We want a six-legged walking robot to scout steep craters and lava tubes, so the planetary people can rehearse lunar crater missions at field sites here on Earth. Wheels get stuck on the slopes we care about. We need one robot a year. It has to manage 35° slopes of rock and gravel, walk over stones 200 mm high without grounding, and feel ahead and put its front feet on a ledge 250 mm up. The tightest passage on our list is 1.2 m wide and 700 mm high. On flat ground 100 mm/s is fast enough.

It carries 1 kg of instruments on its back. They ride in boxes that use our docking face: 150 mm square, four 8 mm pins on an 80 mm square, turnable in 90° steps, and the latch has to hold a pull of 400 N. Please do the first box too. It carries our lidar: 103 mm across, 72 mm high, 0.83 kg, with one 1/4-20 thread underneath and two 4 mm dowel holes 88.9 mm apart. Plan for an average draw of 150 W and an hour on a charge, with batteries that can be swapped in the field.

Two people carry it to the site, so keep it under 35 kg. Everything there is dry, dusty and gritty. The robot must know how hard each foot is loaded before it trusts it. Someone standing beside it, or the operator by radio, must be able to cut the drives while the computer keeps logging.

# The design

**1. The load that sizes everything**

Walking on alternate tripods, one middle foot stands alone on its side and carries half the weight. A 35 kg robot would put 172 N there. With the foot 235 mm out from the lift joint, that is 40 Nm, more than the gear in decision 4 allows. So joint torque sets my mass limit, not the carrying limit. I design for 145 N, half of 29.5 kg. For a front or rear foot I allow 90 N.

**2. Four joints per leg, for the slope**

Three joints (swing, lift, knee) are enough on flat ground. On 35° such legs stand square to the slope, and a weight at hip height, 420 mm up, falls 420 × tan 35° = 294 mm downhill. The rear hips are only 250 mm behind the middle ones, so the robot would have to crouch or keep its rear legs swung far back. A fourth joint at the root pitches the whole leg, so it stands plumb and the weight stays between the feet. It costs six more drives.

The thigh is 200 mm and the lower leg 335 mm. The lowest hanging parts are the rear lift joints: 420 − 35 − 93 − 32 = 260 mm over the ground.

**3. Two bodies and a waist, for the ledge**

The front hips sit on their own small body, 200 mm ahead of a waist joint with ±30°. Raising it lifts them 100 mm. With the thigh 60° up and the lower leg 30° out, the sole's lower edge then reaches 397 + 173 − 296 = 274 mm. In a rigid body the same leg pose reaches 174 mm, unless the whole robot, lidar included, tilts.

**4. One joint module, 25 times**

The knee needs only 145 N × 335 mm × sin 12° = 10 Nm and could be smaller. A second size would need its own drawings, boards and spares for six pieces, so all 25 joints share one module, 64 mm across and 103 mm long.

- Drive: frameless 48 V motor and a 100:1 strain-wave gear, size 17. Rated: 0.28 Nm × 100 × 0.72 = 20 Nm. Peak: 37 Nm, the gear's limit. 3600 rpm gives 216°/s.
- Output: a crossed-roller ring, 50 × 61 × 5 mm, carries the leg's tilt alone.
- Wiring: the loom enters at the side pad and leaves through a hollow shaft with an 8 mm bore, where it twists.
- Sealing: a lip seal on the hub and an O-ring under the cap.

| Joint at 145 N | Working | Torque |
|---|---|---|
| Lift, wide stance | 200 + 335 sin 6° = 235 mm | 34 Nm |
| Lift, walking | 200 − 294 sin 12° + 10 = 149 mm | 22 Nm |
| Pitch, walking | 95 cos 12° + 149 sin 12° = 124 mm | 18 Nm |

Walking therefore sets the middle feet 12° inward. The lift joint is still slightly over its rating while loaded, but that is half of each cycle: about 15 Nm rms. The wide stance on a lone middle foot is for moments only.

**5. A sprung lower leg**

Stiff legs would pass each landing into the gears. The foot slides 40 mm on a coil spring of 3.3 N/mm, fitted 10 mm short, so it starts at 33 N. A foot with 73 N sinks 12 mm; the lone middle foot sinks (145 − 33) / 3.3 = 34 mm. An acetal key stops the foot from turning.

**6. Foot load, measured at the hip**

Motor current includes gear friction, and a sensor in the foot would take every knock. A flat six-axis sensor, 65 × 10 mm, is the only load path at each leg root. It sees 145 N × 0.39 m = 57 Nm of its 200 Nm. The covers have 69 mm holes around the middle sensors, because a touching cover would carry load past them. A milled cage holds the first module to the sensor.

**7. Frame and docking face**

Two 6 mm side plates between milled bulkheads carry the middle hips; 16 mm keels carry the end hips. The docking plate is 4 mm thick and spans 106 mm. At the latch, 400 N × 106 / 4 over a 34 × 4 mm section gives 117 MPa, under half the yield of 6061-T6.

**8. Power, wiring and stop**

Two 22.2 V, 4 Ah packs in series hold 178 Wh. The power board has a fuse and plug for each leg and the waist. One ten-conductor loom runs down each leg from module to module. The loops over the waist are slack. A deck button and a radio relay sit in one circuit that opens the drives' contactor; the computer is fed ahead of it.

**Making**

At one robot a year, only the simple foot mould earns a tool.

- Module and leg metal: mostly 7075-T6, turned and milled; the finned rear cap is 6061-T6 and the hollow shaft stainless steel. Pockets get cutter radii, and turned threads that run up to a shoulder get reliefs.
- Thigh tube: 6061-T6 square tube, sawn and drilled, bonded and screwed at both ends.
- Side, floor and docking plates: 6061-T6 cut flat; the side and docking plates are then drilled.
- Bulkheads, cages, keels and yoke: milled.
- Covers, rack, payload box, camera bar and skids: PA12, printed from powder, so facets, bosses and vents need no tooling.
- Foot: natural rubber moulded over a grooved 7075 core.
- Bought: motors, gears, bearings, seals, force sensors, computer, converters, radio, batteries, lidar, camera and lamp.

**Assembly and service**

1. Module: stator, rotor with its bearings, wave spring and shield; then gear, output set and threaded ring; then boards and cap.
2. Leg: bolt each connector to the next module's pad through its own bore, slide it on the hub and fit three radial M4.
3. Main body: equipment rack, side plates, bulkheads and docking plate; then join the front body at the waist.
4. At each hip: adapter, sensor, cage, leg.
5. Floor, covers, skids, camera bar, payload box. Batteries go in last through their own lid with four screws, which is also the field swap; the lid is underneath, so the robot must first be propped up. A stand that leaves the lid free must come with it.

**Check against the brief**

- Under 35 kg: met on estimate. The goal is 27 kg, but the pieces add up to about 29.4 kg; to be weighed. It has no carrying handles; two must go on the main body, with straps to hold the legs and the front body while the drives are off.
- Passage: met. In the wide stance the middle feet reach 500 mm from the centre, 1.0 m in all; standing height is 603 mm.
- Stones of 200 mm: met on level ground, 220 mm with the springs fully in. On the full slope that shrinks to 220 × cos 35° = 180 mm, so there the thighs must be lowered to stand taller; to be tested.
- Ledge of 250 mm: met, one foot at a time. The pose above gives 274 mm. The standing middle feet can sink up to 34 mm, but swinging the lower leg out to 45° adds 50 mm.
- 35° slope: the geometry allows it; grip needs friction of 0.7. To be tested.
- 100 mm/s: ample joint speed; gait to be tested.
- One hour at 150 W: met only if the packs are run nearly empty, 178 / 150 = 1.2 h. With a fifth of the charge kept in reserve it is 57 minutes, just missed. The packs must grow to 5 Ah, for 57 × 5 / 4 = 71 minutes, and the bay downward with them. Cold packs to be tested.
- 1 kg payload: met as drawn, with nothing to spare. The lidar is 0.83 kg; a full 1 kg brings the robot to about 29.6 kg, which uses up the 145 N design load; the changes called for here go 4 N over it.
- Docking in 90° steps: the robot's pins and latch allow it. Missed for the lidar box: its floor has openings for two contact blocks only, and its contacts are right in one heading. A plugged lead that reaches the box in all four must replace the blocks.
- 400 N latch: met in the docking plate, but not in the box's printed floor: 400 × 144 / 4 over a 107 × 4 mm section gives 50 MPa, about where PA12 breaks. That floor must be aluminium, screwed to the printed walls, and is to be tested together with them.
- Foot loads: within the sensor's range. The reading includes the leg's own weight, which the computer must subtract; accuracy at light contact is to be tested.
- Stop: met, but there are no brakes, so the robot can sink when the drives are cut. It should be lowered first where possible. Each power stage must short its motor's windings when the contactor opens, even without supply, so that the robot sinks slowly; to be tested on the full slope, and at speed for the jolt on the gears.
- Dust: the joints have seals and grommets, but the hip and knee covers have no gaskets, so fine dust may reach the boards through the hollow shafts; to be tested. Missed for the main body, whose fan grille and floor vents have no filter. The covers need gaskets; grille and vents need filters, with the fan blowing inward against dust at the sensor gaps. Cooling, and dust at those gaps, are to be tested.

Other weak spots:

- A middle foot bottoms at 165 N, metal on metal, so hard landings will reach the stop.
- Holding the front body and both front legs out asks an estimated 24 Nm of the waist, over its rating; short moments only.
- The cage's strap root is the most stressed corner, at an estimated 150 MPa; to be tested with strain gauges.
- Neighbouring legs can meet within their ranges, so the controller must keep them apart.

**Before release**

The changes called for above aren't yet in the model that follows; all of them must be made before its release. Together they may add an estimated 0.8 kg to the robot: packs 0.3, handles 0.2, the box's floor 0.15, filters, gaskets and the rest 0.15. That makes 29.6 + 0.8 = 30.4 kg, or 149 N on the lone middle foot, over the 145 N design load. In the wide stance it takes 149 N × 0.235 m = 35 Nm, too near the gear's 37 Nm for a weight that is only estimated. So the controller must set a middle foot inward before it stands alone: 149 N × 0.149 m = 22 Nm.

design.py (build123d, millimetres) builds the pieces and their assembly, and ends with product, the parts list, where each made piece names the folder of its shop programs. Its other words: bodies: what moves as one, the first standing still; joins: how the copies of a body hold; joints: a tree, each at 0 in the pose drawn; stops: copies that meet at the end of a range; couples: gears, screws, belts and cables; springs: their two ends; cables: drawn only; order: each copy with the way it comes from, and how far; show: about six seconds of the product at work; yearly: how many are made in a year; spec: the ratings, loads, sizes and flows of such a product; drives: what moves each axis; tools: tool points with their payload; balances: it walks, flies, swims or balances. Part 1 of 4:

FILE: design.py
"""A six-legged crater explorer: 25 equal joint modules, six equal legs, a main body and a front body."""

import math
from collections import defaultdict, namedtuple
from functools import cache

from build123d import *


# ---------------------------------------------------------------- skeleton
BODY_HEIGHT = 420  # the middle hips over the floor
FRONT_HIP_Y, FRONT_HIP_Z = -355, -30
REAR_HIP_Y, REAR_HIP_Z = 250, -35
WAIST_Y, WAIST_Z = -155, -15  # the body joint
THIGH, THIGH_OFFSET = 200, 55
SHANK, SHANK_OFFSET = 335, 40
TRAVEL = 40  # of the sprung lower leg
# Stance of each leg: swing rearward, lift over level (None: down to the floor), lower leg out of plumb
STANCE = {"front left": (15, None, 0), "front right": (-2, None, -1), "middle left": (3, 33, 12),
          "middle right": (-4, None, 6), "rear left": (23, None, 10), "rear right": (-25, None, 1)}
# The controller's limits for each joint alone; it must also keep neighbouring legs apart, which can meet within them
PITCH_RANGE, SWING_RANGE, LIFT_RANGE, KNEE_RANGE, WAIST_RANGE = 90, 80, 90, 150, 30
GEAR_RATIO, RATED_TORQUE, PEAK_TORQUE, JOINT_SPEED = 100, 20, 37, 216

# ---------------------------------------------------------------- holes and fits
COARSE = {2: 0.4, 2.5: 0.45, 3: 0.5, 4: 0.7, 5: 0.8, 6: 1, 8: 1.25}
CLEAR = {2.5: 2.9, 3: 3.4, 4: 4.5, 5: 5.5, 6: 6.6, 8: 9}
# Cap screws are of grade 12.9. All machine screws, and the threaded rings, tubes and nuts of the legs, are set with medium thread locker.
SLIP = 0.04  # comes off a shaft that slides in or is bonded
TIGHT = 0.01  # goes on a shaft under a bearing's inner ring
BREAK = 0.4  # lead-in chamfer
SINK_D = 6.8  # takes ISO 10642 M3
PILOT_D = 2.3  # for 2.9 tapping screws in nylon
# A set of holes: the face they start in, their places on it, diameter, depth, and plain, ream, sink or tap
Holes = namedtuple("Holes", "face at d depth kind blind", defaults=("plain", False))


def polar(radius, count, start=0):
    return [(radius * math.cos(a), radius * math.sin(a)) for a in (math.radians(start + 360 * k / count) for k in range(count))]


def grid(dx, dy, x=0, y=0):
    return [(x + i * dx / 2, y + j * dy / 2) for i, j in ((1, 1), (-1, 1), (-1, -1), (1, -1))]


def between(x0, x1, y0, y1):
    return (x0 + x1) / 2, (y0 + y1) / 2, x1 - x0, y1 - y0


def above(z):
    return Plane.XY.offset(z)


def below(z):
    """A face at z that looks down; its y is the piece's -y."""
    return Plane((0, 0, z), (1, 0, 0), (0, 0, -1))


def beside(x, way=1):
    """A face at x that looks along x; its x is the piece's z."""
    return Plane((x, 0, 0), (0, 0, 1), (way, 0, 0))


def edge_on(y, way=1):
    """A face at y that looks along y; its x is the piece's x, its y the piece's -way * z."""
    return Plane((0, y, 0), (1, 0, 0), (0, way, 0))


# ---------------------------------------------------------------- joint module
# z runs along the axis toward the output, from the middle of the side pad; +x points out of the pad.
# Turned outlines are rows of (diameter, z) or (diameter, z, chamfer), in the order of rising z.
MODULE_D, MODULE_REAR, MODULE_FRONT = 64, -50, 60
PAD_X, PAD_W, PAD_HALF, PAD_ROOT_R = 33, 34, 9, 4
MODULE_PITCH = MODULE_FRONT + PAD_X  # from one shoulder module to the next
COLLAR_D = 62
CAP_BORE, CAP_END, CAP_INSIDE, CAP_RIM = 61.6, -48, -46.4, -9.5
FIN_D, FIN_GAP, FIN_PITCH, FIN_COUNT, FIN_SPINE = 50, 2, 4, 11, 2
CAP_SCREWS = polar(27.8, 4, 45)
BOARD_T, BOARD_D, SPACER_H, SPACER_BORE, SPACER_LUG = 1.6, 60.6, 4.4, 58, 6.4
SPACER_Z = [CAP_INSIDE + k * (SPACER_H + BOARD_T) for k in range(4)]
POWER_STAGE_Z, LOGIC_Z, SUPPLY_Z = (z + SPACER_H for z in SPACER_Z[:3])
BOARD_CENTRE_D, BOARD_NOTCH_W, BOARD_NOTCH_X, STACK_BUS_Y = 9, 8, 18.5, 22
SHIELD_REAR, HOUSING_REAR = SPACER_Z[3] + SPACER_H, -22.5
STATOR_D, STATOR_BORE, WINDING_D, STACK, WINDING = 50, 35, 47.6, (-14.5, -6.5), (-18.5, -2.5)  # ILM 50x08
MAGNET_D, MAGNET_BORE, MAGNET = 34, 30, (-15.5, -5.5)
ROTOR_BEARING, ROTOR_PARTING = (15, 24, 5), 17.9  # 6802, and the outside of its inner ring
REAR_BEARING_Z, FRONT_BEARING_Z, WAVE_SPRING_H = -21.5, 2, 0.8
# Both bearings are tight on the shaft only; their outer rings are bonded in while the wave spring sets the preload.
BONDED_SEAT, JOURNAL = ROTOR_BEARING[1] + 0.02, ROTOR_BEARING[0] + TIGHT
SPLINE_D, SPLINE_BORE, SPLINE_Z, SPLINE_T = 60, 43.9, 8, 5  # strain-wave set with a short cup, CSD size 17
SPLINE_END = SPLINE_Z + SPLINE_T
SPLINE_HOLES, FLEX_SCREWS = polar(27, 8), polar(9.75, 8, 22.5)  # eight on a 54 mm circle, and eight M4 on a 19.5 mm circle
# The gear ring clamps output bearing, spacer and circular spline on the housing's floor; spring pins take the spline's torque.
SPLINE_PINS, SPLINE_PIN_D, SPLINE_PIN_L, SPLINE_PIN_DEPTH = SPLINE_HOLES[1::2], 3.5, 10, 5.5
FLEX_D, FLEX_BORE, FLEX_ROOM, FLEX_BOSS_D, FLEX_PILOT, FLEX_BOSS = 43.5, 42.7, 45, 27.2, 11, (18.8, 20.5)
WAVE_D, WAVE_BORE, WAVE, WAVE_FLAT = 42.3, 14, (8.5, SPLINE_END), 6.5
FLOOR_GROOVE_R, FLOOR_GROOVE_W, FLOOR_GROOVE_DEPTH = 18.5, 8, 3.5  # lightens the web behind the gear
OUTPUT_BEARING, OUTPUT_PARTING, OUTPUT_BEARING_Z = (50, 61, 5), 55.2, 15  # crossed rollers
OUTPUT_BEARING_END, OUTPUT_SHOULDER = OUTPUT_BEARING_Z + OUTPUT_BEARING[2], 56.5
SEAL, SEAL_Z = (48, 55, 4), 23.5
NOSE_Z, NOSE_THREAD, HUB_THREAD, FINE, RELIEF_W = (10.5, 24.5), 62, 49, 0.75, 1.2
NOSE_THREAD_Z, HUB_THREAD_Z, RING_THREAD_Z = (20.8, NOSE_Z[1]), (20.6, 23), (OUTPUT_BEARING_END, 23.8)
RING_HEAD, RING_FRONT = RING_THREAD_Z[1] + RELIEF_W, SEAL_Z + SEAL[2]
RING_NOTCHES, LOCK_NOTCHES, NOTCH_D, RING_NOTCH_DEPTH = polar(31.8, 6), polar(27.5, 4, 45), 4, 3
SPIGOT_D, SLEEVE_D, SLEEVE_Z, HUB_REAR, HUB_WEB, HUB_END, HUB_BORE = 44, 50, 28.5, SPLINE_END + 0.5, 24, 53, 34
SHAFT_D, SHAFT_BORE, SHAFT_REAR, SHAFT_FLANGE_Z = 10, 8, -27, FLEX_BOSS[0] - 4
ENCODER_D, ENCODER = 30, (-26.7, -24.6)
ENCODER_HEAD, ENCODER_HEAD_Y = (6, 6, 1.2), 12
O_RING, O_RING_Z, O_RING_GROOVE = (60, 1), -12, 1.4
LOOM_D, LOOM_SLOT, LOOM_R, LOOM_FLOOR, LOOM_WINDOW, LOOM_ENTRY = 3.5, 4, 27.5, 25.5, (-7.6, 3), 0.6
GROMMET_D, SMALL_GROMMET_D, GROMMET_L = 8, 6, 4  # their lips close on the loom, keep dust out and take its pull
SHIELD_WINDOWS, SHIELD_WINDOW_D, SHIELD_NOTCH, LEADS_X = grid(19, 33), 8, (23, 6), -21


def housing_outside(collar=COLLAR_D):
    land, groove = CAP_BORE - 0.1, (O_RING_Z - O_RING_GROOVE / 2, O_RING_Z + O_RING_GROOVE / 2)
    return [(52.5, HOUSING_REAR), (52.5, -15), (land, -15, BREAK), (land, groove[0]), (O_RING[0], groove[0]), (O_RING[0], groove[1]),
            (land, groove[1]), (land, -PAD_HALF), (collar, -PAD_HALF), (collar, PAD_HALF), (COLLAR_D, PAD_HALF), (COLLAR_D, NOSE_Z[0]),
            (MODULE_D, NOSE_Z[0]), (MODULE_D, NOSE_Z[1], 0.3)]


HOUSING_INSIDE = [(STATOR_D, HOUSING_REAR, BREAK), (STATOR_D, STACK[1]), (48.4, STACK[1]), (48.4, FRONT_BEARING_Z), (BONDED_SEAT, FRONT_BEARING_Z, BREAK),
                  (BONDED_SEAT, FRONT_BEARING_Z + ROTOR_BEARING[2]), (21, FRONT_BEARING_Z + ROTOR_BEARING[2]), (21, SPLINE_Z), (SPLINE_D, SPLINE_Z),
                  (SPLINE_D, SPLINE_END - 1.5), (OUTPUT_BEARING[1], SPLINE_END - 0.5), (OUTPUT_BEARING[1], NOSE_THREAD_Z[0] - RELIEF_W, 0.15),
                  (NOSE_THREAD + 0.2, NOSE_THREAD_Z[0] - RELIEF_W), (NOSE_THREAD + 0.2, NOSE_THREAD_Z[0]), (NOSE_THREAD, NOSE_THREAD_Z[0]), (NOSE_THREAD, NOSE_Z[1])]
CAP_OUTSIDE = [(FIN_D, MODULE_REAR), (FIN_D, CAP_END), (MODULE_D, CAP_END, 0.8), (MODULE_D, CAP_RIM, 0.3)]
CAP_HOLLOW = [(0, MODULE_REAR), (0, CAP_INSIDE), (CAP_BORE, CAP_INSIDE), (CAP_BORE, CAP_RIM, BREAK)]
SHIELD_OUTSIDE = [(BOARD_D, SHIELD_REAR), (BOARD_D, HOUSING_REAR), (STATOR_D - SLIP, HOUSING_REAR), (STATOR_D - SLIP, -21.3, 0.3), (27, -21.3), (27, -16.7)]
SHIELD_INSIDE = [(20, SHIELD_REAR), (20, REAR_BEARING_Z - WAVE_SPRING_H), (BONDED_SEAT, REAR_BEARING_Z - WAVE_SPRING_H), (BONDED_SEAT, -16.7, BREAK)]
ROTOR_OUTSIDE = [(JOURNAL, REAR_BEARING_Z - 0.3, 0.3), (JOURNAL, REAR_BEARING_Z + ROTOR_BEARING[2]), (17.5, REAR_BEARING_Z + ROTOR_BEARING[2]),
                 (17.5, MAGNET[0]), (MAGNET_BORE - SLIP, MAGNET[0], BREAK), (MAGNET_BORE - SLIP, MAGNET[1]), (32, MAGNET[1]), (32, MAGNET[1] + 1), (17.5, MAGNET[1] + 1),
                 (17.5, FRONT_BEARING_Z), (JOURNAL, FRONT_BEARING_Z), (JOURNAL, WAVE[0]), (WAVE_BORE - SLIP, WAVE[0]), (WAVE_BORE - SLIP, WAVE[1], 0.3)]
ROTOR_INSIDE = [(11, ROTOR_OUTSIDE[0][1]), (11, WAVE[1])]
HUB_OUTSIDE = [(54, HUB_REAR, 0.3), (54, OUTPUT_BEARING_Z), (OUTPUT_BEARING[0] + TIGHT, OUTPUT_BEARING_Z), (OUTPUT_BEARING[0] + TIGHT, HUB_THREAD_Z[0] - RELIEF_W, 0.3),
               (47.8, HUB_THREAD_Z[0] - RELIEF_W), (47.8, HUB_THREAD_Z[0]), (HUB_THREAD, HUB_THREAD_Z[0]), (HUB_THREAD, HUB_THREAD_Z[1]), (SEAL[0], HUB_THREAD_Z[1] + 0.5),
               (SEAL[0], SLEEVE_Z, BREAK), (SPIGOT_D - SLIP, SLEEVE_Z), (SPIGOT_D - SLIP, HUB_END, 0.5)]
HUB_INSIDE = [(FLEX_ROOM, HUB_REAR, BREAK), (FLEX_ROOM, FLEX_BOSS[1]), (FLEX_PILOT, FLEX_BOSS[1], 0.3), (FLEX_PILOT, HUB_WEB), (HUB_BORE, HUB_WEB), (HUB_BORE, HUB_END, BREAK)]
SHAFT_OUTSIDE = [(SHAFT_D - SLIP, SHAFT_REAR, 0.3), (SHAFT_D - SLIP, SHAFT_FLANGE_Z), (FLEX_BOSS_D, SHAFT_FLANGE_Z, 0.3), (FLEX_BOSS_D, FLEX_BOSS[0], 0.3),
                 (FLEX_PILOT - SLIP, FLEX_BOSS[0]), (FLEX_PILOT - SLIP, HUB_WEB - 0.5, 0.3)]
SHAFT_INSIDE = [(SHAFT_BORE, SHAFT_REAR), (SHAFT_BORE, SHAFT_OUTSIDE[-1][1])]
RING_OUTSIDE = [(NOSE_THREAD, RING_THREAD_Z[0], 0.5), (NOSE_THREAD, RING_THREAD_Z[1]), (60.8, RING_THREAD_Z[1]), (60.8, RING_HEAD), (MODULE_D, RING_HEAD),
                (MODULE_D, RING_HEAD + 0.8), (58.5, RING_FRONT)]
RING_INSIDE = [(OUTPUT_SHOULDER, RING_THREAD_Z[0], BREAK), (OUTPUT_SHOULDER, SEAL_Z - 1), (53.8, SEAL_Z - 1), (53.8, SEAL_Z), (SEAL[1], SEAL_Z), (SEAL[1], RING_FRONT, BREAK)]
LOCK_Z = (OUTPUT_BEARING_END, HUB_THREAD_Z[1])
LOCK_OUTSIDE = [(53, LOCK_Z[0]), (53, LOCK_Z[1], 0.3)]
LOCK_INSIDE = [(HUB_THREAD, LOCK_Z[0]), (HUB_THREAD, LOCK_Z[1])]
BEARING_SPACER_OUTSIDE = [(OUTPUT_BEARING[1] - 0.2, z) for z in (SPLINE_END, OUTPUT_BEARING_Z)]
BEARING_SPACER_INSIDE = [(OUTPUT_SHOULDER, z) for z in (SPLINE_END, OUTPUT_BEARING_Z)]

PAD_SCREWS = grid(11, 26)  # along and across the module
ROW_SCREWS, ROW_FLAT = [(z, 0) for z in (34, 41.5, 49)], 24.5  # the radial screws of every driven part, on its -x side
PAD_HOLES = Holes(beside(PAD_X), PAD_SCREWS, 3, 7, "tap", True)
HOUSING_CAP_HOLES = Holes(below(-15), CAP_SCREWS, 2.5, 8, "tap", True)
HOUSING_SPLINE_HOLES = Holes(above(SPLINE_Z), SPLINE_PINS, SPLINE_PIN_D, SPLINE_PIN_DEPTH, blind=True)
CAP_HOLES = Holes(below(CAP_END), CAP_SCREWS, CLEAR[2.5], CAP_INSIDE - CAP_END)
SHIELD_HOLES = Holes(below(SHIELD_REAR), CAP_SCREWS, CLEAR[2.5], HOUSING_REAR - SHIELD_REAR)
SHIELD_VENTS = Holes(below(SHIELD_REAR), SHIELD_WINDOWS, SHIELD_WINDOW_D, -21.3 - SHIELD_REAR)
SHIELD_LEAD_HOLE = Holes(below(SHIELD_REAR), [(LEADS_X, 0)], SMALL_GROMMET_D, SHIELD_VENTS.depth)
ROTOR_VENTS = Holes(above(MAGNET[1] + 1), polar(11.6, 10), 4.5, MAGNET[1] + 1 - MAGNET[0])
HUB_FLEX_HOLES = Holes(above(HUB_WEB), FLEX_SCREWS, CLEAR[4], HUB_WEB - FLEX_BOSS[1])
HUB_ROW_HOLES = Holes(beside(-SPIGOT_D / 2, -1), ROW_SCREWS, 4, (SPIGOT_D - HUB_BORE) / 2 + 0.3, "tap")
SHAFT_HOLES = Holes(above(FLEX_BOSS[0]), FLEX_SCREWS, 4, FLEX_BOSS[0] - SHAFT_FLANGE_Z, "tap")

# ---------------------------------------------------------------- driven parts and thigh
# These lie in the frame of the output hub; the next link leaves along +x.
FLUTE_D, FLUTE_END, FLUTE_PLACES = 6, 52, polar(27, 20)
CONNECTOR_FLUTES = FLUTE_PLACES[:9] + FLUTE_PLACES[12:]
SLEEVE_FLUTES = FLUTE_PLACES[4:9] + FLUTE_PLACES[12:17]
LINK_FLANGE = 4  # under the heads of the four pad screws
SADDLE_SLOT, SADDLE_KEY = PAD_W + 0.1, 3
SADDLE_END = MODULE_FRONT + SADDLE_KEY + 6
ROW_HOLES = Holes(beside(-ROW_FLAT, -1), ROW_SCREWS, CLEAR[4], ROW_FLAT - SPIGOT_D / 2 + 0.3)
CONNECTOR_OUTSIDE = [(SLEEVE_D, SLEEVE_Z, BREAK), (SLEEVE_D, SADDLE_END)]
CONNECTOR_INSIDE = [(SPIGOT_D, SLEEVE_Z, 0.5), (SPIGOT_D, MODULE_FRONT - LINK_FLANGE), (GROMMET_D, MODULE_FRONT - LINK_FLANGE), (GROMMET_D, SADDLE_END)]
CONNECTOR_LOOM_HOLE = Holes(below(MODULE_FRONT - LINK_FLANGE), [(0, 0)], GROMMET_D, LINK_FLANGE)
CONNECTOR_HOLES = Holes(above(MODULE_FRONT), PAD_SCREWS, CLEAR[3], LINK_FLANGE)
TUBE_W, TUBE_WALL, TUBE_R, TENON_L = 20, 2, 1.5, 22
TENON_W = TUBE_W - 2 * TUBE_WALL - 0.1
HIP_END, END_WALL, HIP_SHOULDER, HIP_OPENING, BLEND_R = THIGH_OFFSET + TUBE_W / 2, 3.5, 30, 28, 5
BRACKET_W, BRACKET_KEY, BRACKET_SHOULDER = 40, 2, PAD_X + LINK_FLANGE
TUBE_L = THIGH - HIP_SHOULDER - BRACKET_SHOULDER
WIRE_WAY_D, WIRE_WAY_Z = SMALL_GROMMET_D, 1.5  # through both tenons
HIP_COVER_D, COVER_T, HIP_COVER_SCREWS = 42, 2.5, polar(17.5, 4, 45)
HIP_COVER_HOLES = Holes(above(HIP_END), HIP_COVER_SCREWS, 2.5, END_WALL, "tap")
HIP_WIRE_WAY = Holes(beside(HIP_SHOULDER + TENON_L), [(THIGH_OFFSET + WIRE_WAY_Z, 0)], WIRE_WAY_D, HIP_SHOULDER + TENON_L - SPIGOT_D / 2 + 1)
TENON_THREAD = 7.5  # down into the wire way
HIP_TENON_HOLE = Holes(below(THIGH_OFFSET - TENON_W / 2), [(HIP_SHOULDER + TENON_L / 2, 0)], 3, TENON_THREAD, "tap")
BRACKET_TENON_HOLE = Holes(below(-TENON_W / 2), [(BRACKET_SHOULDER + TENON_L / 2, 0)], 3, TENON_THREAD, "tap")
BRACKET_HOLES = Holes(beside(BRACKET_SHOULDER), PAD_SCREWS, CLEAR[3], LINK_FLANGE)
BRACKET_WIRE_WAY = Holes(beside(BRACKET_SHOULDER + TENON_L), [(WIRE_WAY_Z, 0)], WIRE_WAY_D, TENON_L + LINK_FLANGE)
TUBE_VENTS = Holes(edge_on(TUBE_W / 2), [(13 * k, 0) for k in range(-3, 4)], 8, TUBE_W)
TUBE_SCREW_HOLES = Holes(below(-TUBE_W / 2), [(s * (TUBE_L - TENON_L) / 2, 0) for s in (-1, 1)], CLEAR[3], TUBE_WALL)

# ---------------------------------------------------------------- lower leg
KNEE_L, KNEE_TOP_W, KNEE_BOTTOM_W, KNEE_BACK, KNEE_STEP = 100, 43, 37, 20, 34
KNEE_POCKET, KNEE_POCKET_W, KNEE_POCKET_R, KNEE_FLOOR = (37, 86), 33, 5.5, 24
KNEE_OPENING, KNEE_DUCT_W, KNEE_DUCT_Z = 24, 12, 53.5
KNEE_COVER_W, KNEE_COVER_L, KNEE_BULGE_W, KNEE_BULGE = (39, 36), 98, 24, 3
KNEE_END_HOLES = Holes(above(MODULE_FRONT), [(-7, s * 15) for s in (1, -1)], 2.5, END_WALL, "tap")
KNEE_RIM_HOLES = Holes(above(MODULE_FRONT), [(x, s * 15) for x in (31, 94) for s in (1, -1)], 2.5, 4.5, "tap", True)
KNEE_COVER_SCREWS = KNEE_END_HOLES.at + KNEE_RIM_HOLES.at
LEG_BOARD, LEG_BOARD_X, LEG_BOARD_GAP, LEG_BOARD_SCREWS = (43, 30), 61.5, 5.5, [(-17.5, -11), (17.5, 11)]
LEG_BUS, LEG_LOOM_PLUG, LEG_SENSOR_PLUG = (5, 9.5), (-9, -1), (16, -2)
KNEE_BOARD_HOLES = Holes(above(KNEE_FLOOR), [(LEG_BOARD_X + x, y) for x, y in LEG_BOARD_SCREWS], 2.5, KNEE_FLOOR - KNEE_BACK, "tap")
# From here z runs down the leg from the knee's axis.
STRUT_THREAD, STRUT_PITCH, STRUT_BORE, STRUT_D, RIB_D, RIB_W = 30, 1, 24, 29, 31.5, 4
SEAT_Z, STRUT_TOP, STRUT_END, NUT_TOP, NUT_SHOULDER, NUT_END, NUT_D = 90, 92.5, 210.5, 204, 212, 218, 36
KNEE_THREAD_Z, RIB_Z = 92, [118 + 17 * k for k in range(5)]
STRUT_OUTSIDE = [(STRUT_THREAD, STRUT_TOP, 0.7), (STRUT_THREAD, 98.3), (28.6, 98.3), (28.6, KNEE_L + 0.6), (33, KNEE_L + 0.6), (33, 104), (STRUT_D, 104),
                 *[p for z in RIB_Z for p in ((STRUT_D, z), (RIB_D, z), (RIB_D, z + RIB_W), (STRUT_D, z + RIB_W))],
                 (STRUT_D, 200), (28.6, 200), (28.6, NUT_TOP), (STRUT_THREAD, NUT_TOP), (STRUT_THREAD, STRUT_END, 0.7)]
STRUT_INSIDE = [(STRUT_BORE, STRUT_TOP), (STRUT_BORE, STRUT_END)]
KEY_W, KEY_L, KEY_T, KEY_SEAT, KEYWAY_W, KEYWAY_R = 4, 14, 3, 10, 4.2, 13.2
GUIDE_D, GUIDE_WALL, GUIDE_END, SEAT_END = 10, 1, 200, 97
# The tube is screwed home on the seat's flange; up to half a pitch is faced off that, so that the foot stands square.
SEAT_OUTSIDE = [(28, SEAT_Z, 0.3), (28, STRUT_TOP), (STRUT_BORE - 0.1, STRUT_TOP), (STRUT_BORE - 0.1, SEAT_END, BREAK)]
SEAT_INSIDE = [(GUIDE_D - 2 * GUIDE_WALL, SEAT_Z), (GUIDE_D - 2 * GUIDE_WALL, SEAT_Z + 1), (GUIDE_D + 0.1, SEAT_Z + 1), (GUIDE_D + 0.1, SEAT_END, 0.3)]
ROD_D, PISTON_TOP, PISTON_HEAD, BUSH_TOP, ROD_END = 16, 175, 196, 200, 280
PISTON_MIDDLE = (PISTON_TOP + PISTON_HEAD) / 2
PISTON_OUTSIDE = [(STRUT_BORE - 0.1, PISTON_TOP, 0.5), (STRUT_BORE - 0.1, PISTON_HEAD, 0.5), (ROD_D - 0.06, PISTON_HEAD), (ROD_D - 0.06, ROD_END, 0.5)]
PISTON_INSIDE = [(GUIDE_D + 0.3, PISTON_TOP), (GUIDE_D + 0.3, 184), (13, 184), (13, ROD_END)]
TRAVEL_SENSOR = (12, 7, 2.4)  # long, wide, high
SENSOR_SEAT = 9  # from the piston's axis
SPRING_WIRE, SPRING_D, SPRING_COILS, SPRING_FREE, SPRING_FITTED = 2.3, 22, 11, 88, PISTON_TOP - SEAT_END  # 3.3 N/mm
FOAM_D, FOAM_BORE, FOAM_T = 23, 17, BUSH_TOP - PISTON_HEAD
BUSH_OUTSIDE = [(STRUT_BORE - SLIP, BUSH_TOP, BREAK), (STRUT_BORE - SLIP, STRUT_END), (28, STRUT_END), (28, NUT_SHOULDER)]
BUSH_INSIDE = [(ROD_D + 0.1, BUSH_TOP, BREAK), (ROD_D + 0.1, NUT_SHOULDER)]  # room for the rod's coat and for acetal that swells
WIPER = (ROD_D, 22, 3)
NUT_OUTSIDE = [(NUT_D, NUT_TOP, 0.5), (NUT_D, NUT_END - 5), (24, NUT_END)]
NUT_THREAD_Z = (NUT_TOP, 210)
NUT_INSIDE = [(STRUT_THREAD, NUT_TOP), (STRUT_THREAD, NUT_THREAD_Z[1]), (30.6, NUT_THREAD_Z[1]), (30.6, NUT_SHOULDER), (WIPER[1], NUT_SHOULDER, 0.3),
              (WIPER[1], NUT_SHOULDER + WIPER[2]), (17, NUT_SHOULDER + WIPER[2]), (17, NUT_END)]
CORE_D, CORE_TOP, CORE_END, FOOT_PIN_Z, FOOT_PIN_D = 20, NUT_END + TRAVEL, 316, 267, 3
CORE_OUTSIDE = [(CORE_D, CORE_TOP, 0.3), *[p for z in (286, 298) for p in ((CORE_D, z), (16, z), (16, z + 6), (CORE_D, z + 6))], (CORE_D, CORE_END, 3)]
CORE_INSIDE = [(ROD_D, CORE_TOP, 0.3), (ROD_D, ROD_END), (0, ROD_END), (0, CORE_END)]
FOOT_T, FOOT_EDGE_R, FOOT_TOP, FOOT_TOP_W, FOOT_W, FOOT_WIDEST, FOOT_NOTCH = 34, 7, 263, 50, 72, 314, (26, 276)
CORE_PIN_HOLE = Holes(edge_on(CORE_D / 2), [(0, -FOOT_PIN_Z)], FOOT_PIN_D, CORE_D)
PISTON_WIRE_HOLE = Holes(beside(-SENSOR_SEAT, -1), [(PISTON_MIDDLE + 3, 0)], 3, SENSOR_SEAT - 6)
KNEE_WIRE_HOLE = Holes(beside(SEAT_Z), [(SHANK_OFFSET, 0)], 12, SEAT_Z - KNEE_POCKET[1])
SEAT_WIRE_HOLE = Holes(below(SEAT_Z), [(0, 0)], GROMMET_D, 1)

# ---------------------------------------------------------------- hip: cage, force sensor and adapter, in the pitch module's frame
CAGE_D, CAGE_BORE, CAGE_INSIDE, CAGE_REAR, CAGE_RING, CAGE_CENTRE = 70, 65, -51, -54.5, (-21, -7), 28
STRAP_X, STRAP_W, STRAP_NOTCH_W, STRAP_NOTCH_R, STRAP_FROM = 39, 38, 41, 3.2, 18
STRAP_ROOT_R = 10  # where the strap runs into the ring
CAGE_WINDOW, CAGE_WINDOW_W, CAGE_WINDOW_R = (-48, CAGE_RING[0]), 44, 5.5
# A flat sensor: its hub takes six M4 through a 22 mm circle, its rim has eight M3 on a 45 mm circle, and neither touches the other's mate
FORCE_D, FORCE_T, FORCE_HUB_D, FORCE_RIM_BORE, FORCE_HUB_GRIP = 65, 10, 32, 39, 4.5
FORCE_HUB_SCREWS, FORCE_RIM_SCREWS = polar(11, 6), polar(22.5, 8, 22.5)
FORCE_Z = CAGE_REAR - FORCE_T
ADAPTER_D, ADAPTER_T, ADAPTER_SCREWS, FRAME_SCREWS, FRAME_CENTRE = 62, 10, polar(27, 4, 22.5), polar(27, 8, 22.5), 30
ADAPTER_Z, ADAPTER_FLANGE, ADAPTER_BOSS_D, ADAPTER_BORE, ADAPTER_RECESS = FORCE_Z - ADAPTER_T, 5, 37, 14, 1
ADAPTER_OUTSIDE = [(ADAPTER_D - 0.1, ADAPTER_Z, BREAK), (ADAPTER_D - 0.1, ADAPTER_Z + ADAPTER_FLANGE, BREAK), (ADAPTER_BOSS_D, ADAPTER_Z + ADAPTER_FLANGE, 1),
                   (ADAPTER_BOSS_D, FORCE_Z + ADAPTER_RECESS, BREAK)]
ADAPTER_INSIDE = [(ADAPTER_BORE, ADAPTER_Z), (ADAPTER_BORE, FORCE_Z), (FORCE_HUB_D + 0.1, FORCE_Z), (FORCE_HUB_D + 0.1, FORCE_Z + ADAPTER_RECESS, 0.3)]
ADAPTER_SENSOR_HOLES = Holes(above(FORCE_Z), FORCE_HUB_SCREWS, 4, ADAPTER_T, "tap")
ADAPTER_FRAME_HOLES = Holes(below(ADAPTER_Z), [(x, -y) for x, y in ADAPTER_SCREWS], CLEAR[4], ADAPTER_FLANGE)
CAGE_SENSOR_HOLES = Holes(above(CAGE_INSIDE), FORCE_RIM_SCREWS, CLEAR[3], CAGE_INSIDE - CAGE_REAR, "sink")
CAGE_PAD_HOLES = Holes(beside(STRAP_X), PAD_SCREWS, CLEAR[3], STRAP_X - PAD_X)
CAGE_LOOM_HOLE = Holes(beside(STRAP_X), [(LOOM_ENTRY, 0)], GROMMET_D, STRAP_X - PAD_X)
HIP_SPACER_T = 14
HIP_SPACER_OUTSIDE = [(ADAPTER_D, 0, BREAK), (ADAPTER_D, HIP_SPACER_T, BREAK)]
HIP_SPACER_INSIDE = [(46, 0), (46, HIP_SPACER_T)]
HIP_SPACER_HOLES = Holes(above(HIP_SPACER_T), ADAPTER_SCREWS, CLEAR[4], HIP_SPACER_T)

# ---------------------------------------------------------------- frame
# The body's origin lies midway between the middle hips; the robot faces -y.
HULL_FRONT, HULL_REAR, HULL_BOTTOM, DECK, SKIN = WAIST_Y + PAD_X, 210, -70, 55, 2
BULKHEAD_T, BULKHEAD_WEB, SIDE_X, SIDE_T, FLOOR_T, DECK_T = 8, 3, 50, 6, 2, 4
FRAME_FRONT, FRAME_REAR, FRAME_BOTTOM, FRAME_TOP = HULL_FRONT + BULKHEAD_T, HULL_REAR - BULKHEAD_T, HULL_BOTTOM + SKIN + FLOOR_T, DECK - SKIN - DECK_T
SIDE_MID, FRAME_HALF = SIDE_X + SIDE_T / 2, SIDE_X + SIDE_T
DECK_SPAN = (-86, 78)
# Faceted sections: y, half width, the deck's half width and height, height of the shoulder and of the chine, the bottom's half width and height
HULL = [(HULL_FRONT, 62, 40, 34, 16, -63, 58, HULL_BOTTOM), (-88, 78, 58, DECK, 33, -54, 60, HULL_BOTTOM), (-60, 85, 58, DECK, 33, -50, 60, HULL_BOTTOM),
        (90, 85, 58, DECK, 33, -50, 60, HULL_BOTTOM), (152, 74, 48, 44, 24, -56, 60, HULL_BOTTOM), (HULL_REAR, 62, 49, 12, 5, -63, 58, HULL_BOTTOM)]
NOSE = [(-315, 38, 28, 15, 6, -62, 28, -72), (-282, 48, 35, 17, 6, -58, 34, -72), (-266, 48, 35, 28, 14, -58, 34, -72),
        (-224, 48, 35, 28, 14, -58, 34, -72), (-209, 41, 29, 23, 11, -61, 29, -72)]
NOSE_SEAM, SEAM = -25, 0.3
SIDE_OUTLINE = [(FRAME_FRONT, FRAME_BOTTOM), (FRAME_REAR, FRAME_BOTTOM), (FRAME_REAR, 0), (120, 24), (DECK_SPAN[1], FRAME_TOP), (DECK_SPAN[0] + 2, FRAME_TOP), (FRAME_FRONT, 14)]
SIDE_WINDOWS = [(-68, -40, 56, 28), (-62, 12, 44, 36), (84, -40, 88, 28), (68, 7, 56, 30), (161, -40, 46, 28)]  # middle, size
SIDE_LOOM_Z, SIDE_LOOM_W, WINDOW_R = 41, 10, 6
FRONT_WALL_Z, REAR_WALL_Z = (-58, -42, 11), (-56, -32, -8)
HOOD_Y = (-76, 66)
FLOOR_Y, BELLY_Y, BATTERY_LID_Y, DECK_Y, RACK_SCREWS = (-100, -34, 34, 46, 110, 186), (70, 150), (-88, 12), (-48, 24), [(-70, -16), (150, -16)]
# A side plate lies with its x along the body's y, its y upward, and its mid-plane at z = 0.
SIDE_HIP_HOLES = Holes(above(SIDE_T / 2), FRAME_SCREWS, 4, SIDE_T, "tap")
SIDE_RACK_HOLES = Holes(above(SIDE_T / 2), RACK_SCREWS, CLEAR[3], SIDE_T)
SIDE_EDGE_HOLES = [Holes(beside(FRAME_FRONT, -1), [(0, z) for z in FRONT_WALL_Z], 3, 9, "tap", True),
                   Holes(beside(FRAME_REAR), [(0, -z) for z in REAR_WALL_Z], 3, 9, "tap", True),
                   Holes(edge_on(FRAME_BOTTOM, -1), [(y, 0) for y in FLOOR_Y + BELLY_Y + BATTERY_LID_Y], 3, 7, "tap", True),
                   Holes(edge_on(FRAME_TOP), [(y, 0) for y in DECK_Y + HOOD_Y], 3, 7, "tap", True)]
FLOOR_VENTS, VENT = [(0, 60 + 14 * k) for k in range(9)], (70, 6)
FLOOR_HOLES = Holes(below(0), [(s * SIDE_MID, -y) for y in FLOOR_Y + BELLY_Y + BATTERY_LID_Y for s in (1, -1)], CLEAR[3], FLOOR_T)
KEEL_T, KEEL_POCKET, KEEL_HALF, KEEL_END, KEEL_SLOT, KEEL_TONGUE = 16, 3, 48, 40, (8, -42, 20, 4), 2
KEEL_SCREWS = 24  # either side of the middle of a keel's inner end
KEEL_FACE_X = KEEL_T / 2 - KEEL_POCKET
END_HIP_X = KEEL_FACE_X - ADAPTER_Z + MODULE_PITCH
MIDDLE_HIP_X = FRAME_HALF + HIP_SPACER_T - ADAPTER_Z + MODULE_PITCH
# A bulkhead lies with its outer face at z = 0 and its y upward.
WALL_POCKET_X, FRONT_POCKET, REAR_POCKET = (14, 45), (-60, 18), (-60, -8)
FRONT_WALL_HOLES = Holes(above(0), [(s * SIDE_MID, z) for z in FRONT_WALL_Z for s in (1, -1)], CLEAR[3], BULKHEAD_T)
REAR_WALL_HOLES = Holes(above(0), [(s * SIDE_MID, z) for z in REAR_WALL_Z for s in (1, -1)], CLEAR[3], BULKHEAD_T)
WAIST_PAD_HOLES = Holes(above(0), [(x, WAIST_Z + y) for x, y in PAD_SCREWS], CLEAR[3], BULKHEAD_T)
WAIST_LOOM_HOLE = Holes(above(0), [(LOOM_ENTRY, WAIST_Z)], GROMMET_D, BULKHEAD_T)
REAR_KEEL_HOLES = Holes(above(-KEEL_TONGUE), [(0, REAR_HIP_Z + s * KEEL_SCREWS) for s in (1, -1)], CLEAR[5], BULKHEAD_T - KEEL_TONGUE)
REAR_SENSE_HOLE = Holes(above(-KEEL_TONGUE), [(0, REAR_HIP_Z)], GROMMET_D, BULKHEAD_T - KEEL_TONGUE)
END_LOOM_X, REAR_LOOM_Z, FRONT_LOOM_Z = 18, 1, 5
REAR_LOOM_HOLES = Holes(above(0), [(s * END_LOOM_X, REAR_LOOM_Z) for s in (1, -1)], GROMMET_D, BULKHEAD_T)
# The waist yoke lies on its hub with +x forward; its row of screws is on top, toward -y.
YOKE_ARM, YOKE_W, YOKE_FROM, YOKE_SLOT, YOKE_WINDOW = (40, 52), 2 * ROW_FLAT, -16, 4, (27, 38, 36)
YOKE_SCREWS, YOKE_FLUTES = 16, FLUTE_PLACES[7:14]
YOKE_ROW_HOLES = ROW_HOLES._replace(face=Plane((0, -ROW_FLAT, 0), (0, 0, 1), (0, -1, 0)))
YOKE_HOLES = Holes(beside(YOKE_ARM[1] - YOKE_SLOT), [(0, s * YOKE_SCREWS) for s in (1, -1)], CLEAR[5], YOKE_ARM[1] - YOKE_SLOT - YOKE_ARM[0])
# A keel lies with its hip axis along z, its mid-plane at z = 0, its outer end toward +x and its y upward.
REAR_KEEL_ROOT = HULL_REAR - KEEL_TONGUE - REAR_HIP_Y
FRONT_KEEL_ROOT = FRONT_HIP_Y - WAIST_Y + YOKE_ARM[1] - YOKE_SLOT
BEAM_HALF, KEEL_NECK, SKID_LUG = 40, -38, (-131, 28, -62)  # the lug's middle, width and lower end
BEAM_WINDOWS, KEEL_WIRE_SLOT = [(-63, 0, 34, 56), (-110, 0, 40, 56)], 12
NOSE_SCREWS, NOSE_FLOOR_SCREWS, AMPLIFIER_AT = (-126, -98), (-96, -56), (-85, 0)
KEEL_HIP_HOLES = Holes(above(KEEL_FACE_X), FRAME_SCREWS, 4, 2 * KEEL_FACE_X, "tap")
KEEL_END_HOLE = Holes(beside(KEEL_END), [(0, -32)], 5, 10, "tap", True)
KEEL_EYE_HOLE = Holes(edge_on(KEEL_HALF), [(0, 0)], 8, 10, "tap", True)
KEEL_SKID_HOLE = Holes(edge_on(-KEEL_HALF, -1), [(22, 0)], 4, 8.5, "tap", True)
REAR_ROOT_HOLES = Holes(beside(REAR_KEEL_ROOT, -1), [(0, s * KEEL_SCREWS) for s in (1, -1)], 5, 11.5, "tap", True)
REAR_WIRE_HOLE = Holes(beside(REAR_KEEL_ROOT, -1), [(0, 0)], 7, -REAR_KEEL_ROOT - FRAME_CENTRE / 2 + 1)
FRONT_ROOT_HOLES = Holes(beside(FRONT_KEEL_ROOT, -1), [(0, WAIST_Z - FRONT_HIP_Z + s * YOKE_SCREWS) for s in (1, -1)], 5, 13.5, "tap", True)
LUG_SKID_HOLE = Holes(edge_on(SKID_LUG[2], -1), [(SKID_LUG[0], 0)], 4, 8.5, "tap", True)
NOSE_TOP_HOLES = Holes(edge_on(BEAM_HALF), [(x, 0) for x in NOSE_SCREWS], 3, 7, "tap", True)
NOSE_BOTTOM_HOLES = Holes(edge_on(-BEAM_HALF, -1), [(x, 0) for x in NOSE_FLOOR_SCREWS], 3, 7, "tap", True)

# ---------------------------------------------------------------- equipment
SHELF, SHELF_T, RACK_HALF, RACK_SPAN, BAY, BAY_WALL = -20.5, 3, SIDE_X - 0.2, (-110.5, 195), (-107.8, 29.8), 2
BATTERY, BATTERY_PAD_T = (43, 137, 38.5), 6  # 6S, 4 Ah, between two sheets of foam that are squeezed by a third
BAY_HALF, BATTERY_LID_LAP, LEAD_NOTCH_W = BATTERY[0] + 1, 6, 18
BAY_WINDOW = between(-BAY_HALF, BAY_HALF, *BAY)
FLOOR_WINDOW = (*BAY_WINDOW[:2], *(size + 2 * BAY_WALL + 0.8 for size in BAY_WINDOW[2:]))  # the bay's nylon wall lines it
POWER_BOARD, POWER_BOARD_Y, POWER_BOARD_LIFT, POWER_BOARD_SCREWS = (84, 92), -60, 5, grid(75, 83)
# Boxed units on the shelf: width, length, height, place. Two M3 lie on each one's long middle line
UNITS = {"Contactor": (30, 30, 28, 25, 6), "Inertial unit": (42, 57, 23, -22, 18), "Force amplifier": (36, 50, 14, 24, 76),
         "Converter 12 V": (37, 58, 13, -23, 90), "Converter 5 V": (37, 58, 13, -23, 155), "Radio": (37, 60, 14, 23, 143)}
COMPUTER, UNIT_SCREW_INSET = (78, 110, 32, 0, 115), 6
SHELF_WAYS = {"left battery": (22, 44, 14, 12), "right battery": (-22, 53.5, 14, 12), "computer": (23, 107, 40, 10), "rear sensors": (14, 184, 16, 14)}
# Where each cable plugs into the power board
POWER_PLUGS = {"front left": (21, -39), "front right": (-21, -39), "waist": (0, -26), "middle left": (35, -22), "middle right": (-35, -22), "rear left": (35, 2),
               "rear right": (-35, 2), "battery": (-19, 39), "contactor": (19, 39), "legs' data": (0, -7), "converter 12 V": (-18, 26), "converter 5 V": (-33, 26),
               "bench supply": (-4, 26), "switch": (7, 26), "computer": (20, 26), "dock": (33, 26), "stop": (22, 16), "fan": (-22, 16), "nose": (0, -40)}
AMPLIFIER_HOLES = Holes(above(KEEL_T / 2), [(AMPLIFIER_AT[0], AMPLIFIER_AT[1] + s * (UNITS["Force amplifier"][1] / 2 - UNIT_SCREW_INSET)) for s in (1, -1)], CLEAR[3], KEEL_T)
BOX, BOX_Y, BOX_Z, BOX_H, BOX_WALL, BOX_FLOOR, LID_T = 150, -35, 60, 48, 3, 4, 3  # docking face 150 x 150, in steps of 90 degrees
BOX_GROOVES, BOX_GROOVE, LID_SCREWS = [6 + 7 * k for k in range(6)], (2.5, 1.2), grid(138, 138)
DOCK_PINS, DOCK_PIN_D, DOCK_COLLAR_D, LATCH_D = grid(80, 80), 8, 14, 10
DOCK_RISE = BOX_Z - DECK + SKIN
DOCK_PIN_OUTSIDE = [(DOCK_PIN_D - SLIP, -DECK_T, 0.5), (DOCK_PIN_D - SLIP, 0), (DOCK_COLLAR_D, 0), (DOCK_COLLAR_D, DOCK_RISE, BREAK),
                    (DOCK_PIN_D, DOCK_RISE), (DOCK_PIN_D, DOCK_RISE + 8, 2.5)]
LATCH_TOP = DOCK_RISE + BOX_FLOOR - 0.5
LATCH_OUTSIDE = [(16, -DECK_T - 4, BREAK), (16, -DECK_T), (LATCH_D - SLIP, -DECK_T), (LATCH_D - SLIP, LATCH_TOP, 0.5)]
LATCH_HOLE = Holes(above(LATCH_TOP), [(0, 0)], 6, 12, "tap", True)
PROBE_BLOCK, PROBE_X, CONTACT_PLATE, CONTACT_SCREWS = (12, 36, DOCK_RISE + BOX_FLOOR), 26, (18, 56, 2), 23  # 15 ways each
DECK_WINDOWS = [(0, 42, 80, 48), (0, -66, 50, 20), (0, -4, 50, 16)]
DECK_SIDE_HOLES = Holes(above(DECK_T), [(s * SIDE_MID, y) for y in DECK_Y + HOOD_Y for s in (1, -1)], CLEAR[3], DECK_T)
DECK_PROBE_HOLES = Holes(above(DECK_T), grid(2 * PROBE_X, PROBE_BLOCK[1] - 2 * UNIT_SCREW_INSET, 0, BOX_Y), CLEAR[3], DECK_T)
DECK_WIRE_HOLES = Holes(above(DECK_T), [(s * PROBE_X, BOX_Y) for s in (1, -1)], 6, DECK_T)
DECK_PIN_HOLES = Holes(above(DECK_T), [(x, BOX_Y + y) for x, y in DOCK_PINS], DOCK_PIN_D, DECK_T, "ream")
DECK_LATCH_HOLE = Holes(above(DECK_T), [(0, BOX_Y)], LATCH_D, DECK_T, "ream")
LIDAR_D, LIDAR_H, LIDAR_WINDOW, LIDAR_DOWELS = 103, 72, (19, 57), [(s * 44.45, 0) for s in (1, -1)]  # 1/4-20 thread, dowels 88.9 apart
LIDAR_PIN, DIAMOND_HEAD_D = (4, 8), 3.9
LIDAR_WIRE_AT, LIDAR_WIRE_HOLE = (52, 52), 9
LID_DOWEL_HOLES = Holes(above(LID_T), LIDAR_DOWELS, 3.98, LID_T, "ream")
DISPLAY, DISPLAY_Z, DISPLAY_SCREWS, DISPLAY_POST = (84, 16), 26, 47, 8
FAN, FAN_T, FAN_SCREWS, GRILLE_D = 50, 10, grid(40, 40), 47
STOP_AT, SWITCH_AT, SOCKET_AT, FAN_AT, ANTENNA_AT, ANTENNA_LEAN = (0, 105), (8, 134), (-28, 126), (0, 178), (41, 130), 12
STOP_THREAD, SWITCH_THREAD, ANTENNA_THREAD, ANTENNA_L, ANTENNA_BOSS = 16, 12, 6, 80, (16, 2.5, 6)  # the boss: across, over and under the skin's face

PANEL_HALF, PANEL_Y = 46, (DECK_SPAN[1] + 1, 150)  # the skin is doubled under the stop button, switch and socket
HATCH, WAIST_LOOP_X, WAIST_LOOP_Z = (0, 66, 88, 34), (14, 28), (42, 17)
NOSE_LOOP_X, BAR_LEAD_Z = (12, 22), -5
SENSOR_BAR, SENSOR_BAR_Y, SKID = (180, 28, 28), 25, (44, 36, 24)  # the bar's middle over the front hips
BAR_UNIT, BAR_UNIT_X, BAR_UNIT_SCREWS, BAR_WALL, BAR_GAP = (68, 20, 16), 52, (-28, -14), 3, (14, 16)
LENSES, LENS_D, LOUVRES = (6, 25), 11, [-50 - 7 * k for k in range(5)]
LIFT_PLATE, LIFT_LUG = (84, 30, 5), (12, 6)
LIFT_HOLES = [Holes(above(LIFT_PLATE[2]), [(0, 0)], CLEAR[8], LIFT_PLATE[2]),
              Holes(above(LIFT_PLATE[2] + LIFT_LUG[1]), [(s * (LIFT_PLATE[0] - LIFT_LUG[0]) / 2, 0) for s in (1, -1)], CLEAR[4], LIFT_PLATE[2] + LIFT_LUG[1])]

# ================================================================ shared features
DOWN, UP = (Align.CENTER, Align.CENTER, Align.MAX), (Align.CENTER, Align.CENTER, Align.MIN)
CUT = Mode.SUBTRACT
POINT_SLOPE = math.tan(math.radians(20))  # of a 140 degree drill


def half_section(outside, inside=None):
    """The corners (radius, z) of a turned piece, with its chamfers."""
    rows = list(outside) + list(inside or [(0, outside[0][1]), (0, outside[-1][1])])[::-1]
    corners = []
    for k, (d, z, *size) in enumerate(rows):
        for other in (rows[k - 1], rows[(k + 1) % len(rows)]) if size else ():
            way = Vector(other[0] / 2 - d / 2, other[1] - z).normalized() * size[0]
            corners.append((d / 2 + way.X, z + way.Y))
        corners += [] if size else [(d / 2, z)]
    return corners


def turned(outside, inside=None):
    with BuildSketch(Plane.XZ) as section:
        Polygon(*half_section(outside, inside), align=None)
    return section.sketch


def tap_drill(d):
    return round((d - COARSE[d]) * 20 + 0.01) / 20


def drilled_depth(holes):
    """A blind thread is drilled two pitches deeper than it is tapped."""
    return holes.depth + (2 * COARSE[holes.d] if holes.blind and holes.kind == "tap" else 0)


def drill(*sets):
    """Cuts sets of holes from the part that is being built."""
    for holes in sets:
        rows = [(holes.d, -holes.depth), (holes.d, 0)]
        if holes.kind == "sink":
            rows = [rows[0], (holes.d, (holes.d - SINK_D) / 2 - 0.04), (SINK_D + 0.08, 0)]
        if holes.blind and holes.kind == "plain":
            rows = [(0.02, -holes.depth - holes.d / 2 * POINT_SLOPE), *rows]
        elif holes.blind:
            core, floor = tap_drill(holes.d), -drilled_depth(holes)
            rows = [(0.02, floor - core / 2 * POINT_SLOPE), (core, floor), (core, -holes.depth), *rows]
        with BuildPart(mode=Mode.PRIVATE) as bit:
            revolve(turned(rows), Axis.Z)
        with Locations(holes.face), Locations(*holes.at):
            add(bit.part, mode=CUT)


def bore(face, at, d, depth):
    drill(Holes(face, at, d, depth))


def rounds(face, at, d):
    with BuildSketch(face) as discs:
        with Locations(*at):
            Circle(d / 2)
    return discs.sketch


def panels(face, rows, radius=0):
    """Rectangles, each given by its middle and its size."""
    with BuildSketch(face) as shapes:
        for x, y, w, h in rows:
            with Locations((x, y)):
                RectangleRounded(w, h, radius) if radius else Rectangle(w, h)
    return shapes.sketch


def slot(face, start, end, width):
    with BuildSketch(face) as shape:
        SlotCenterPoint(((start[0] + end[0]) / 2, (start[1] + end[1]) / 2), end, width)
    return shape.sketch


def block(x0, x1, y0, y1, z0, z1, mode=Mode.ADD):
    with Locations((x0, y0, z0)):
        Box(x1 - x0, y1 - y0, z1 - z0, align=Align.MIN, mode=mode)


def near(shapes, *points):
    """The corner nearest to each point."""
    return [min(shapes.vertices(), key=lambda v: math.dist((v.X, v.Y), p)) for p in points]


def make_turned(outside, inside=None, *holes):
    with BuildPart() as piece:
        revolve(turned(outside, inside), Axis.Z)
        drill(*holes)
    return piece.part


def make_ring(bore_d, d, z0, z1, edge=0):
    size = (edge,) if edge else ()
    return make_turned([(d, z0, *size), (d, z1, *size)], [(bore_d, z0, *size), (bore_d, z1, *size)])


# ================================================================ joint module
def collar_outline():
    """The housing's collar with its side pad, whose flanks run into it at 45 degrees."""
    r = COLLAR_D / 2
    touch, root = r * math.sqrt(0.5), (r * math.sqrt(2) - PAD_W / 2, PAD_W / 2)
    with BuildSketch() as outline:
        Circle(r)
        Polygon((touch, -touch), (root[0], -root[1]), (PAD_X, -root[1]), (PAD_X, root[1]), root, (touch, touch), (0, 0), align=None)
        fillet(near(outline, root, (root[0], -root[1])), PAD_ROOT_R + 0.2)
    return outline.sketch


def make_motor_housing():
    with BuildPart() as housing:
        extrude(above(-PAD_HALF) * collar_outline(), 2 * PAD_HALF)
        bore(above(PAD_HALF), [(0, 0)], SPLINE_D + 0.5, 2 * PAD_HALF)
        revolve(turned(housing_outside(COLLAR_D - 1), HOUSING_INSIDE), Axis.Z)
        with BuildSketch(above(SPLINE_Z)):
            Circle(FLOOR_GROOVE_R + FLOOR_GROOVE_W / 2)
            Circle(FLOOR_GROOVE_R - FLOOR_GROOVE_W / 2, mode=CUT)
        extrude(amount=-FLOOR_GROOVE_DEPTH, mode=CUT)
        # The loom comes in through the pad and runs back past the stator
        extrude(slot(above(HOUSING_REAR), (STATOR_D / 2 - 2, 0), (LOOM_R, 0), LOOM_SLOT), STACK[1] - HOUSING_REAR, mode=CUT)
        extrude(slot(beside(LOOM_FLOOR), (LOOM_WINDOW[0] + LOOM_SLOT / 2, 0), (LOOM_WINDOW[1] - LOOM_SLOT / 2, 0), LOOM_SLOT), PAD_X - LOOM_FLOOR, mode=CUT)
        drill(PAD_HOLES, HOUSING_CAP_HOLES, HOUSING_SPLINE_HOLES)
    return housing.part


FIN_ROWS = [(k - (FIN_COUNT - 1) / 2) * FIN_PITCH for k in range(FIN_COUNT)]


def make_rear_cap():
    with BuildPart() as cap:
        revolve(turned(CAP_OUTSIDE, CAP_HOLLOW), Axis.Z)
        for y in FIN_ROWS:
            for s in (1, -1):
                extrude(slot(above(MODULE_REAR), (s * (FIN_SPINE + FIN_GAP) / 2, y), (s * (FIN_D / 2 + 2), y), FIN_GAP), CAP_END - MODULE_REAR, mode=CUT)
        drill(CAP_HOLES)
    return cap.part


def make_end_shield():
    with BuildPart() as shield:
        revolve(turned(SHIELD_OUTSIDE, SHIELD_INSIDE), Axis.Z)
        extrude(slot(above(SHIELD_REAR), (SHIELD_NOTCH[0] + SHIELD_NOTCH[1] / 2, 0), (BOARD_D, 0), SHIELD_NOTCH[1]), 4, mode=CUT)
        drill(SHIELD_HOLES, SHIELD_VENTS, SHIELD_LEAD_HOLE)
    return shield.part


def make_rotor_shaft():
    with BuildPart() as shaft:
        revolve(turned(ROTOR_OUTSIDE, ROTOR_INSIDE), Axis.Z)
        block(WAVE_FLAT - SLIP / 2, WAVE_BORE, -WAVE_BORE, WAVE_BORE, *WAVE, mode=CUT)  # the flat that drives the wave generator
        drill(ROTOR_VENTS)
    return shaft.part


def make_output_hub():
    return make_turned(HUB_OUTSIDE, HUB_INSIDE, HUB_FLEX_HOLES, HUB_ROW_HOLES)


def make_hollow_shaft():
    return make_turned(SHAFT_OUTSIDE, SHAFT_INSIDE, SHAFT_HOLES)


def make_gear_ring():
    with BuildPart() as ring:
        revolve(turned(RING_OUTSIDE, RING_INSIDE), Axis.Z)
        bore(above(RING_FRONT), RING_NOTCHES, NOTCH_D, RING_NOTCH_DEPTH)  # for a hook spanner
    return ring.part


def make_lock_ring():
    with BuildPart() as ring:
        revolve(turned(LOCK_OUTSIDE, LOCK_INSIDE), Axis.Z)
        bore(above(LOCK_Z[1]), LOCK_NOTCHES, NOTCH_D, LOCK_Z[1] - LOCK_Z[0])
    return ring.part


def make_bearing_spacer():
    return make_turned(BEARING_SPACER_OUTSIDE, BEARING_SPACER_INSIDE)


def make_board_spacer():
    with BuildPart() as spacer:
        with BuildSketch() as ring:
            Circle(BOARD_D / 2 + 0.3)
            Circle(SPACER_BORE / 2, mode=CUT)
            with Locations(*CAP_SCREWS):
                Circle(SPACER_LUG / 2)
            Circle(BOARD_D / 2 + 0.3, mode=Mode.INTERSECT)
            fillet([v for v in ring.vertices() if abs(math.hypot(v.X, v.Y) - SPACER_BORE / 2) < 0.01 and min(abs(v.X), abs(v.Y)) > 1], 1)
        extrude(amount=SPACER_H)
        bore(above(SPACER_H), CAP_SCREWS, CLEAR[2.5], SPACER_H)
    return spacer.part


def round_board_outline(open_middle):
    with BuildSketch() as outline:
        Circle(BOARD_D / 2)
        for x, y in CAP_SCREWS:
            add(slot(Plane.XY, (x, y), (1.3 * x, 1.3 * y), CLEAR[2.5]), mode=CUT)
        if open_middle:  # for the loom on its way in and out, and for the motor's leads
            Circle(BOARD_CENTRE_D / 2, mode=CUT)
            for s in (1, -1):
                add(slot(Plane.XY, (s * (BOARD_NOTCH_X + BOARD_NOTCH_W / 2), 0), (s * BOARD_D, 0), BOARD_NOTCH_W), mode=CUT)
    return outline.sketch


def make_round_board(open_middle):
    with BuildPart() as board:
        extrude(round_board_outline(open_middle), BOARD_T)
    return board.part


def make_joint_power_stage():
    return make_round_board(False)


def make_joint_logic_board():
    return make_round_board(True)


def make_joint_supply_board():
    return make_round_board(True)


# ================================================================ shoulder and thigh
def fit_sleeve(flutes):
    """What all driven parts share: flutes, and a flat with the row of screws that hold them on the hub."""
    bore(below(SLEEVE_Z), flutes, FLUTE_D, FLUTE_END - SLEEVE_Z)
    block(-SLEEVE_D, -ROW_FLAT, -SLEEVE_D / 2, SLEEVE_D / 2, SLEEVE_Z, SADDLE_END, mode=CUT)
    drill(ROW_HOLES)


def hub_seat(end):
    return turned([(SPIGOT_D + 1, SLEEVE_Z), (SPIGOT_D, SLEEVE_Z + 0.5), (SPIGOT_D, end)])


def make_shoulder_connector():
    half, key = SADDLE_SLOT / 2, MODULE_FRONT + SADDLE_KEY
    with BuildPart() as connector:
        revolve(turned(CONNECTOR_OUTSIDE, CONNECTOR_INSIDE), Axis.Z)
        with BuildSketch(Plane.YZ):  # the saddle keys on the next module's pad and wraps round its collar
            Polygon((-half, MODULE_FRONT), (half, MODULE_FRONT), (half, key), (half + 8, key + 8), (-half - 8, key + 8), (-half, key), align=None)
        extrude(amount=SLEEVE_D, both=True, mode=CUT)
        fit_sleeve(CONNECTOR_FLUTES)
        drill(CONNECTOR_HOLES)
    return connector.part


def hip_outline():
    root = math.sqrt((SLEEVE_D / 2) ** 2 - (TUBE_W / 2) ** 2)
    with BuildSketch() as outline:
        Circle(SLEEVE_D / 2)
        add(panels(Plane.XY, [between(0, HIP_SHOULDER, -TUBE_W / 2, TUBE_W / 2)]))
        fillet(near(outline, (root, TUBE_W / 2), (root, -TUBE_W / 2)), BLEND_R + 0.5)
    return outline.sketch
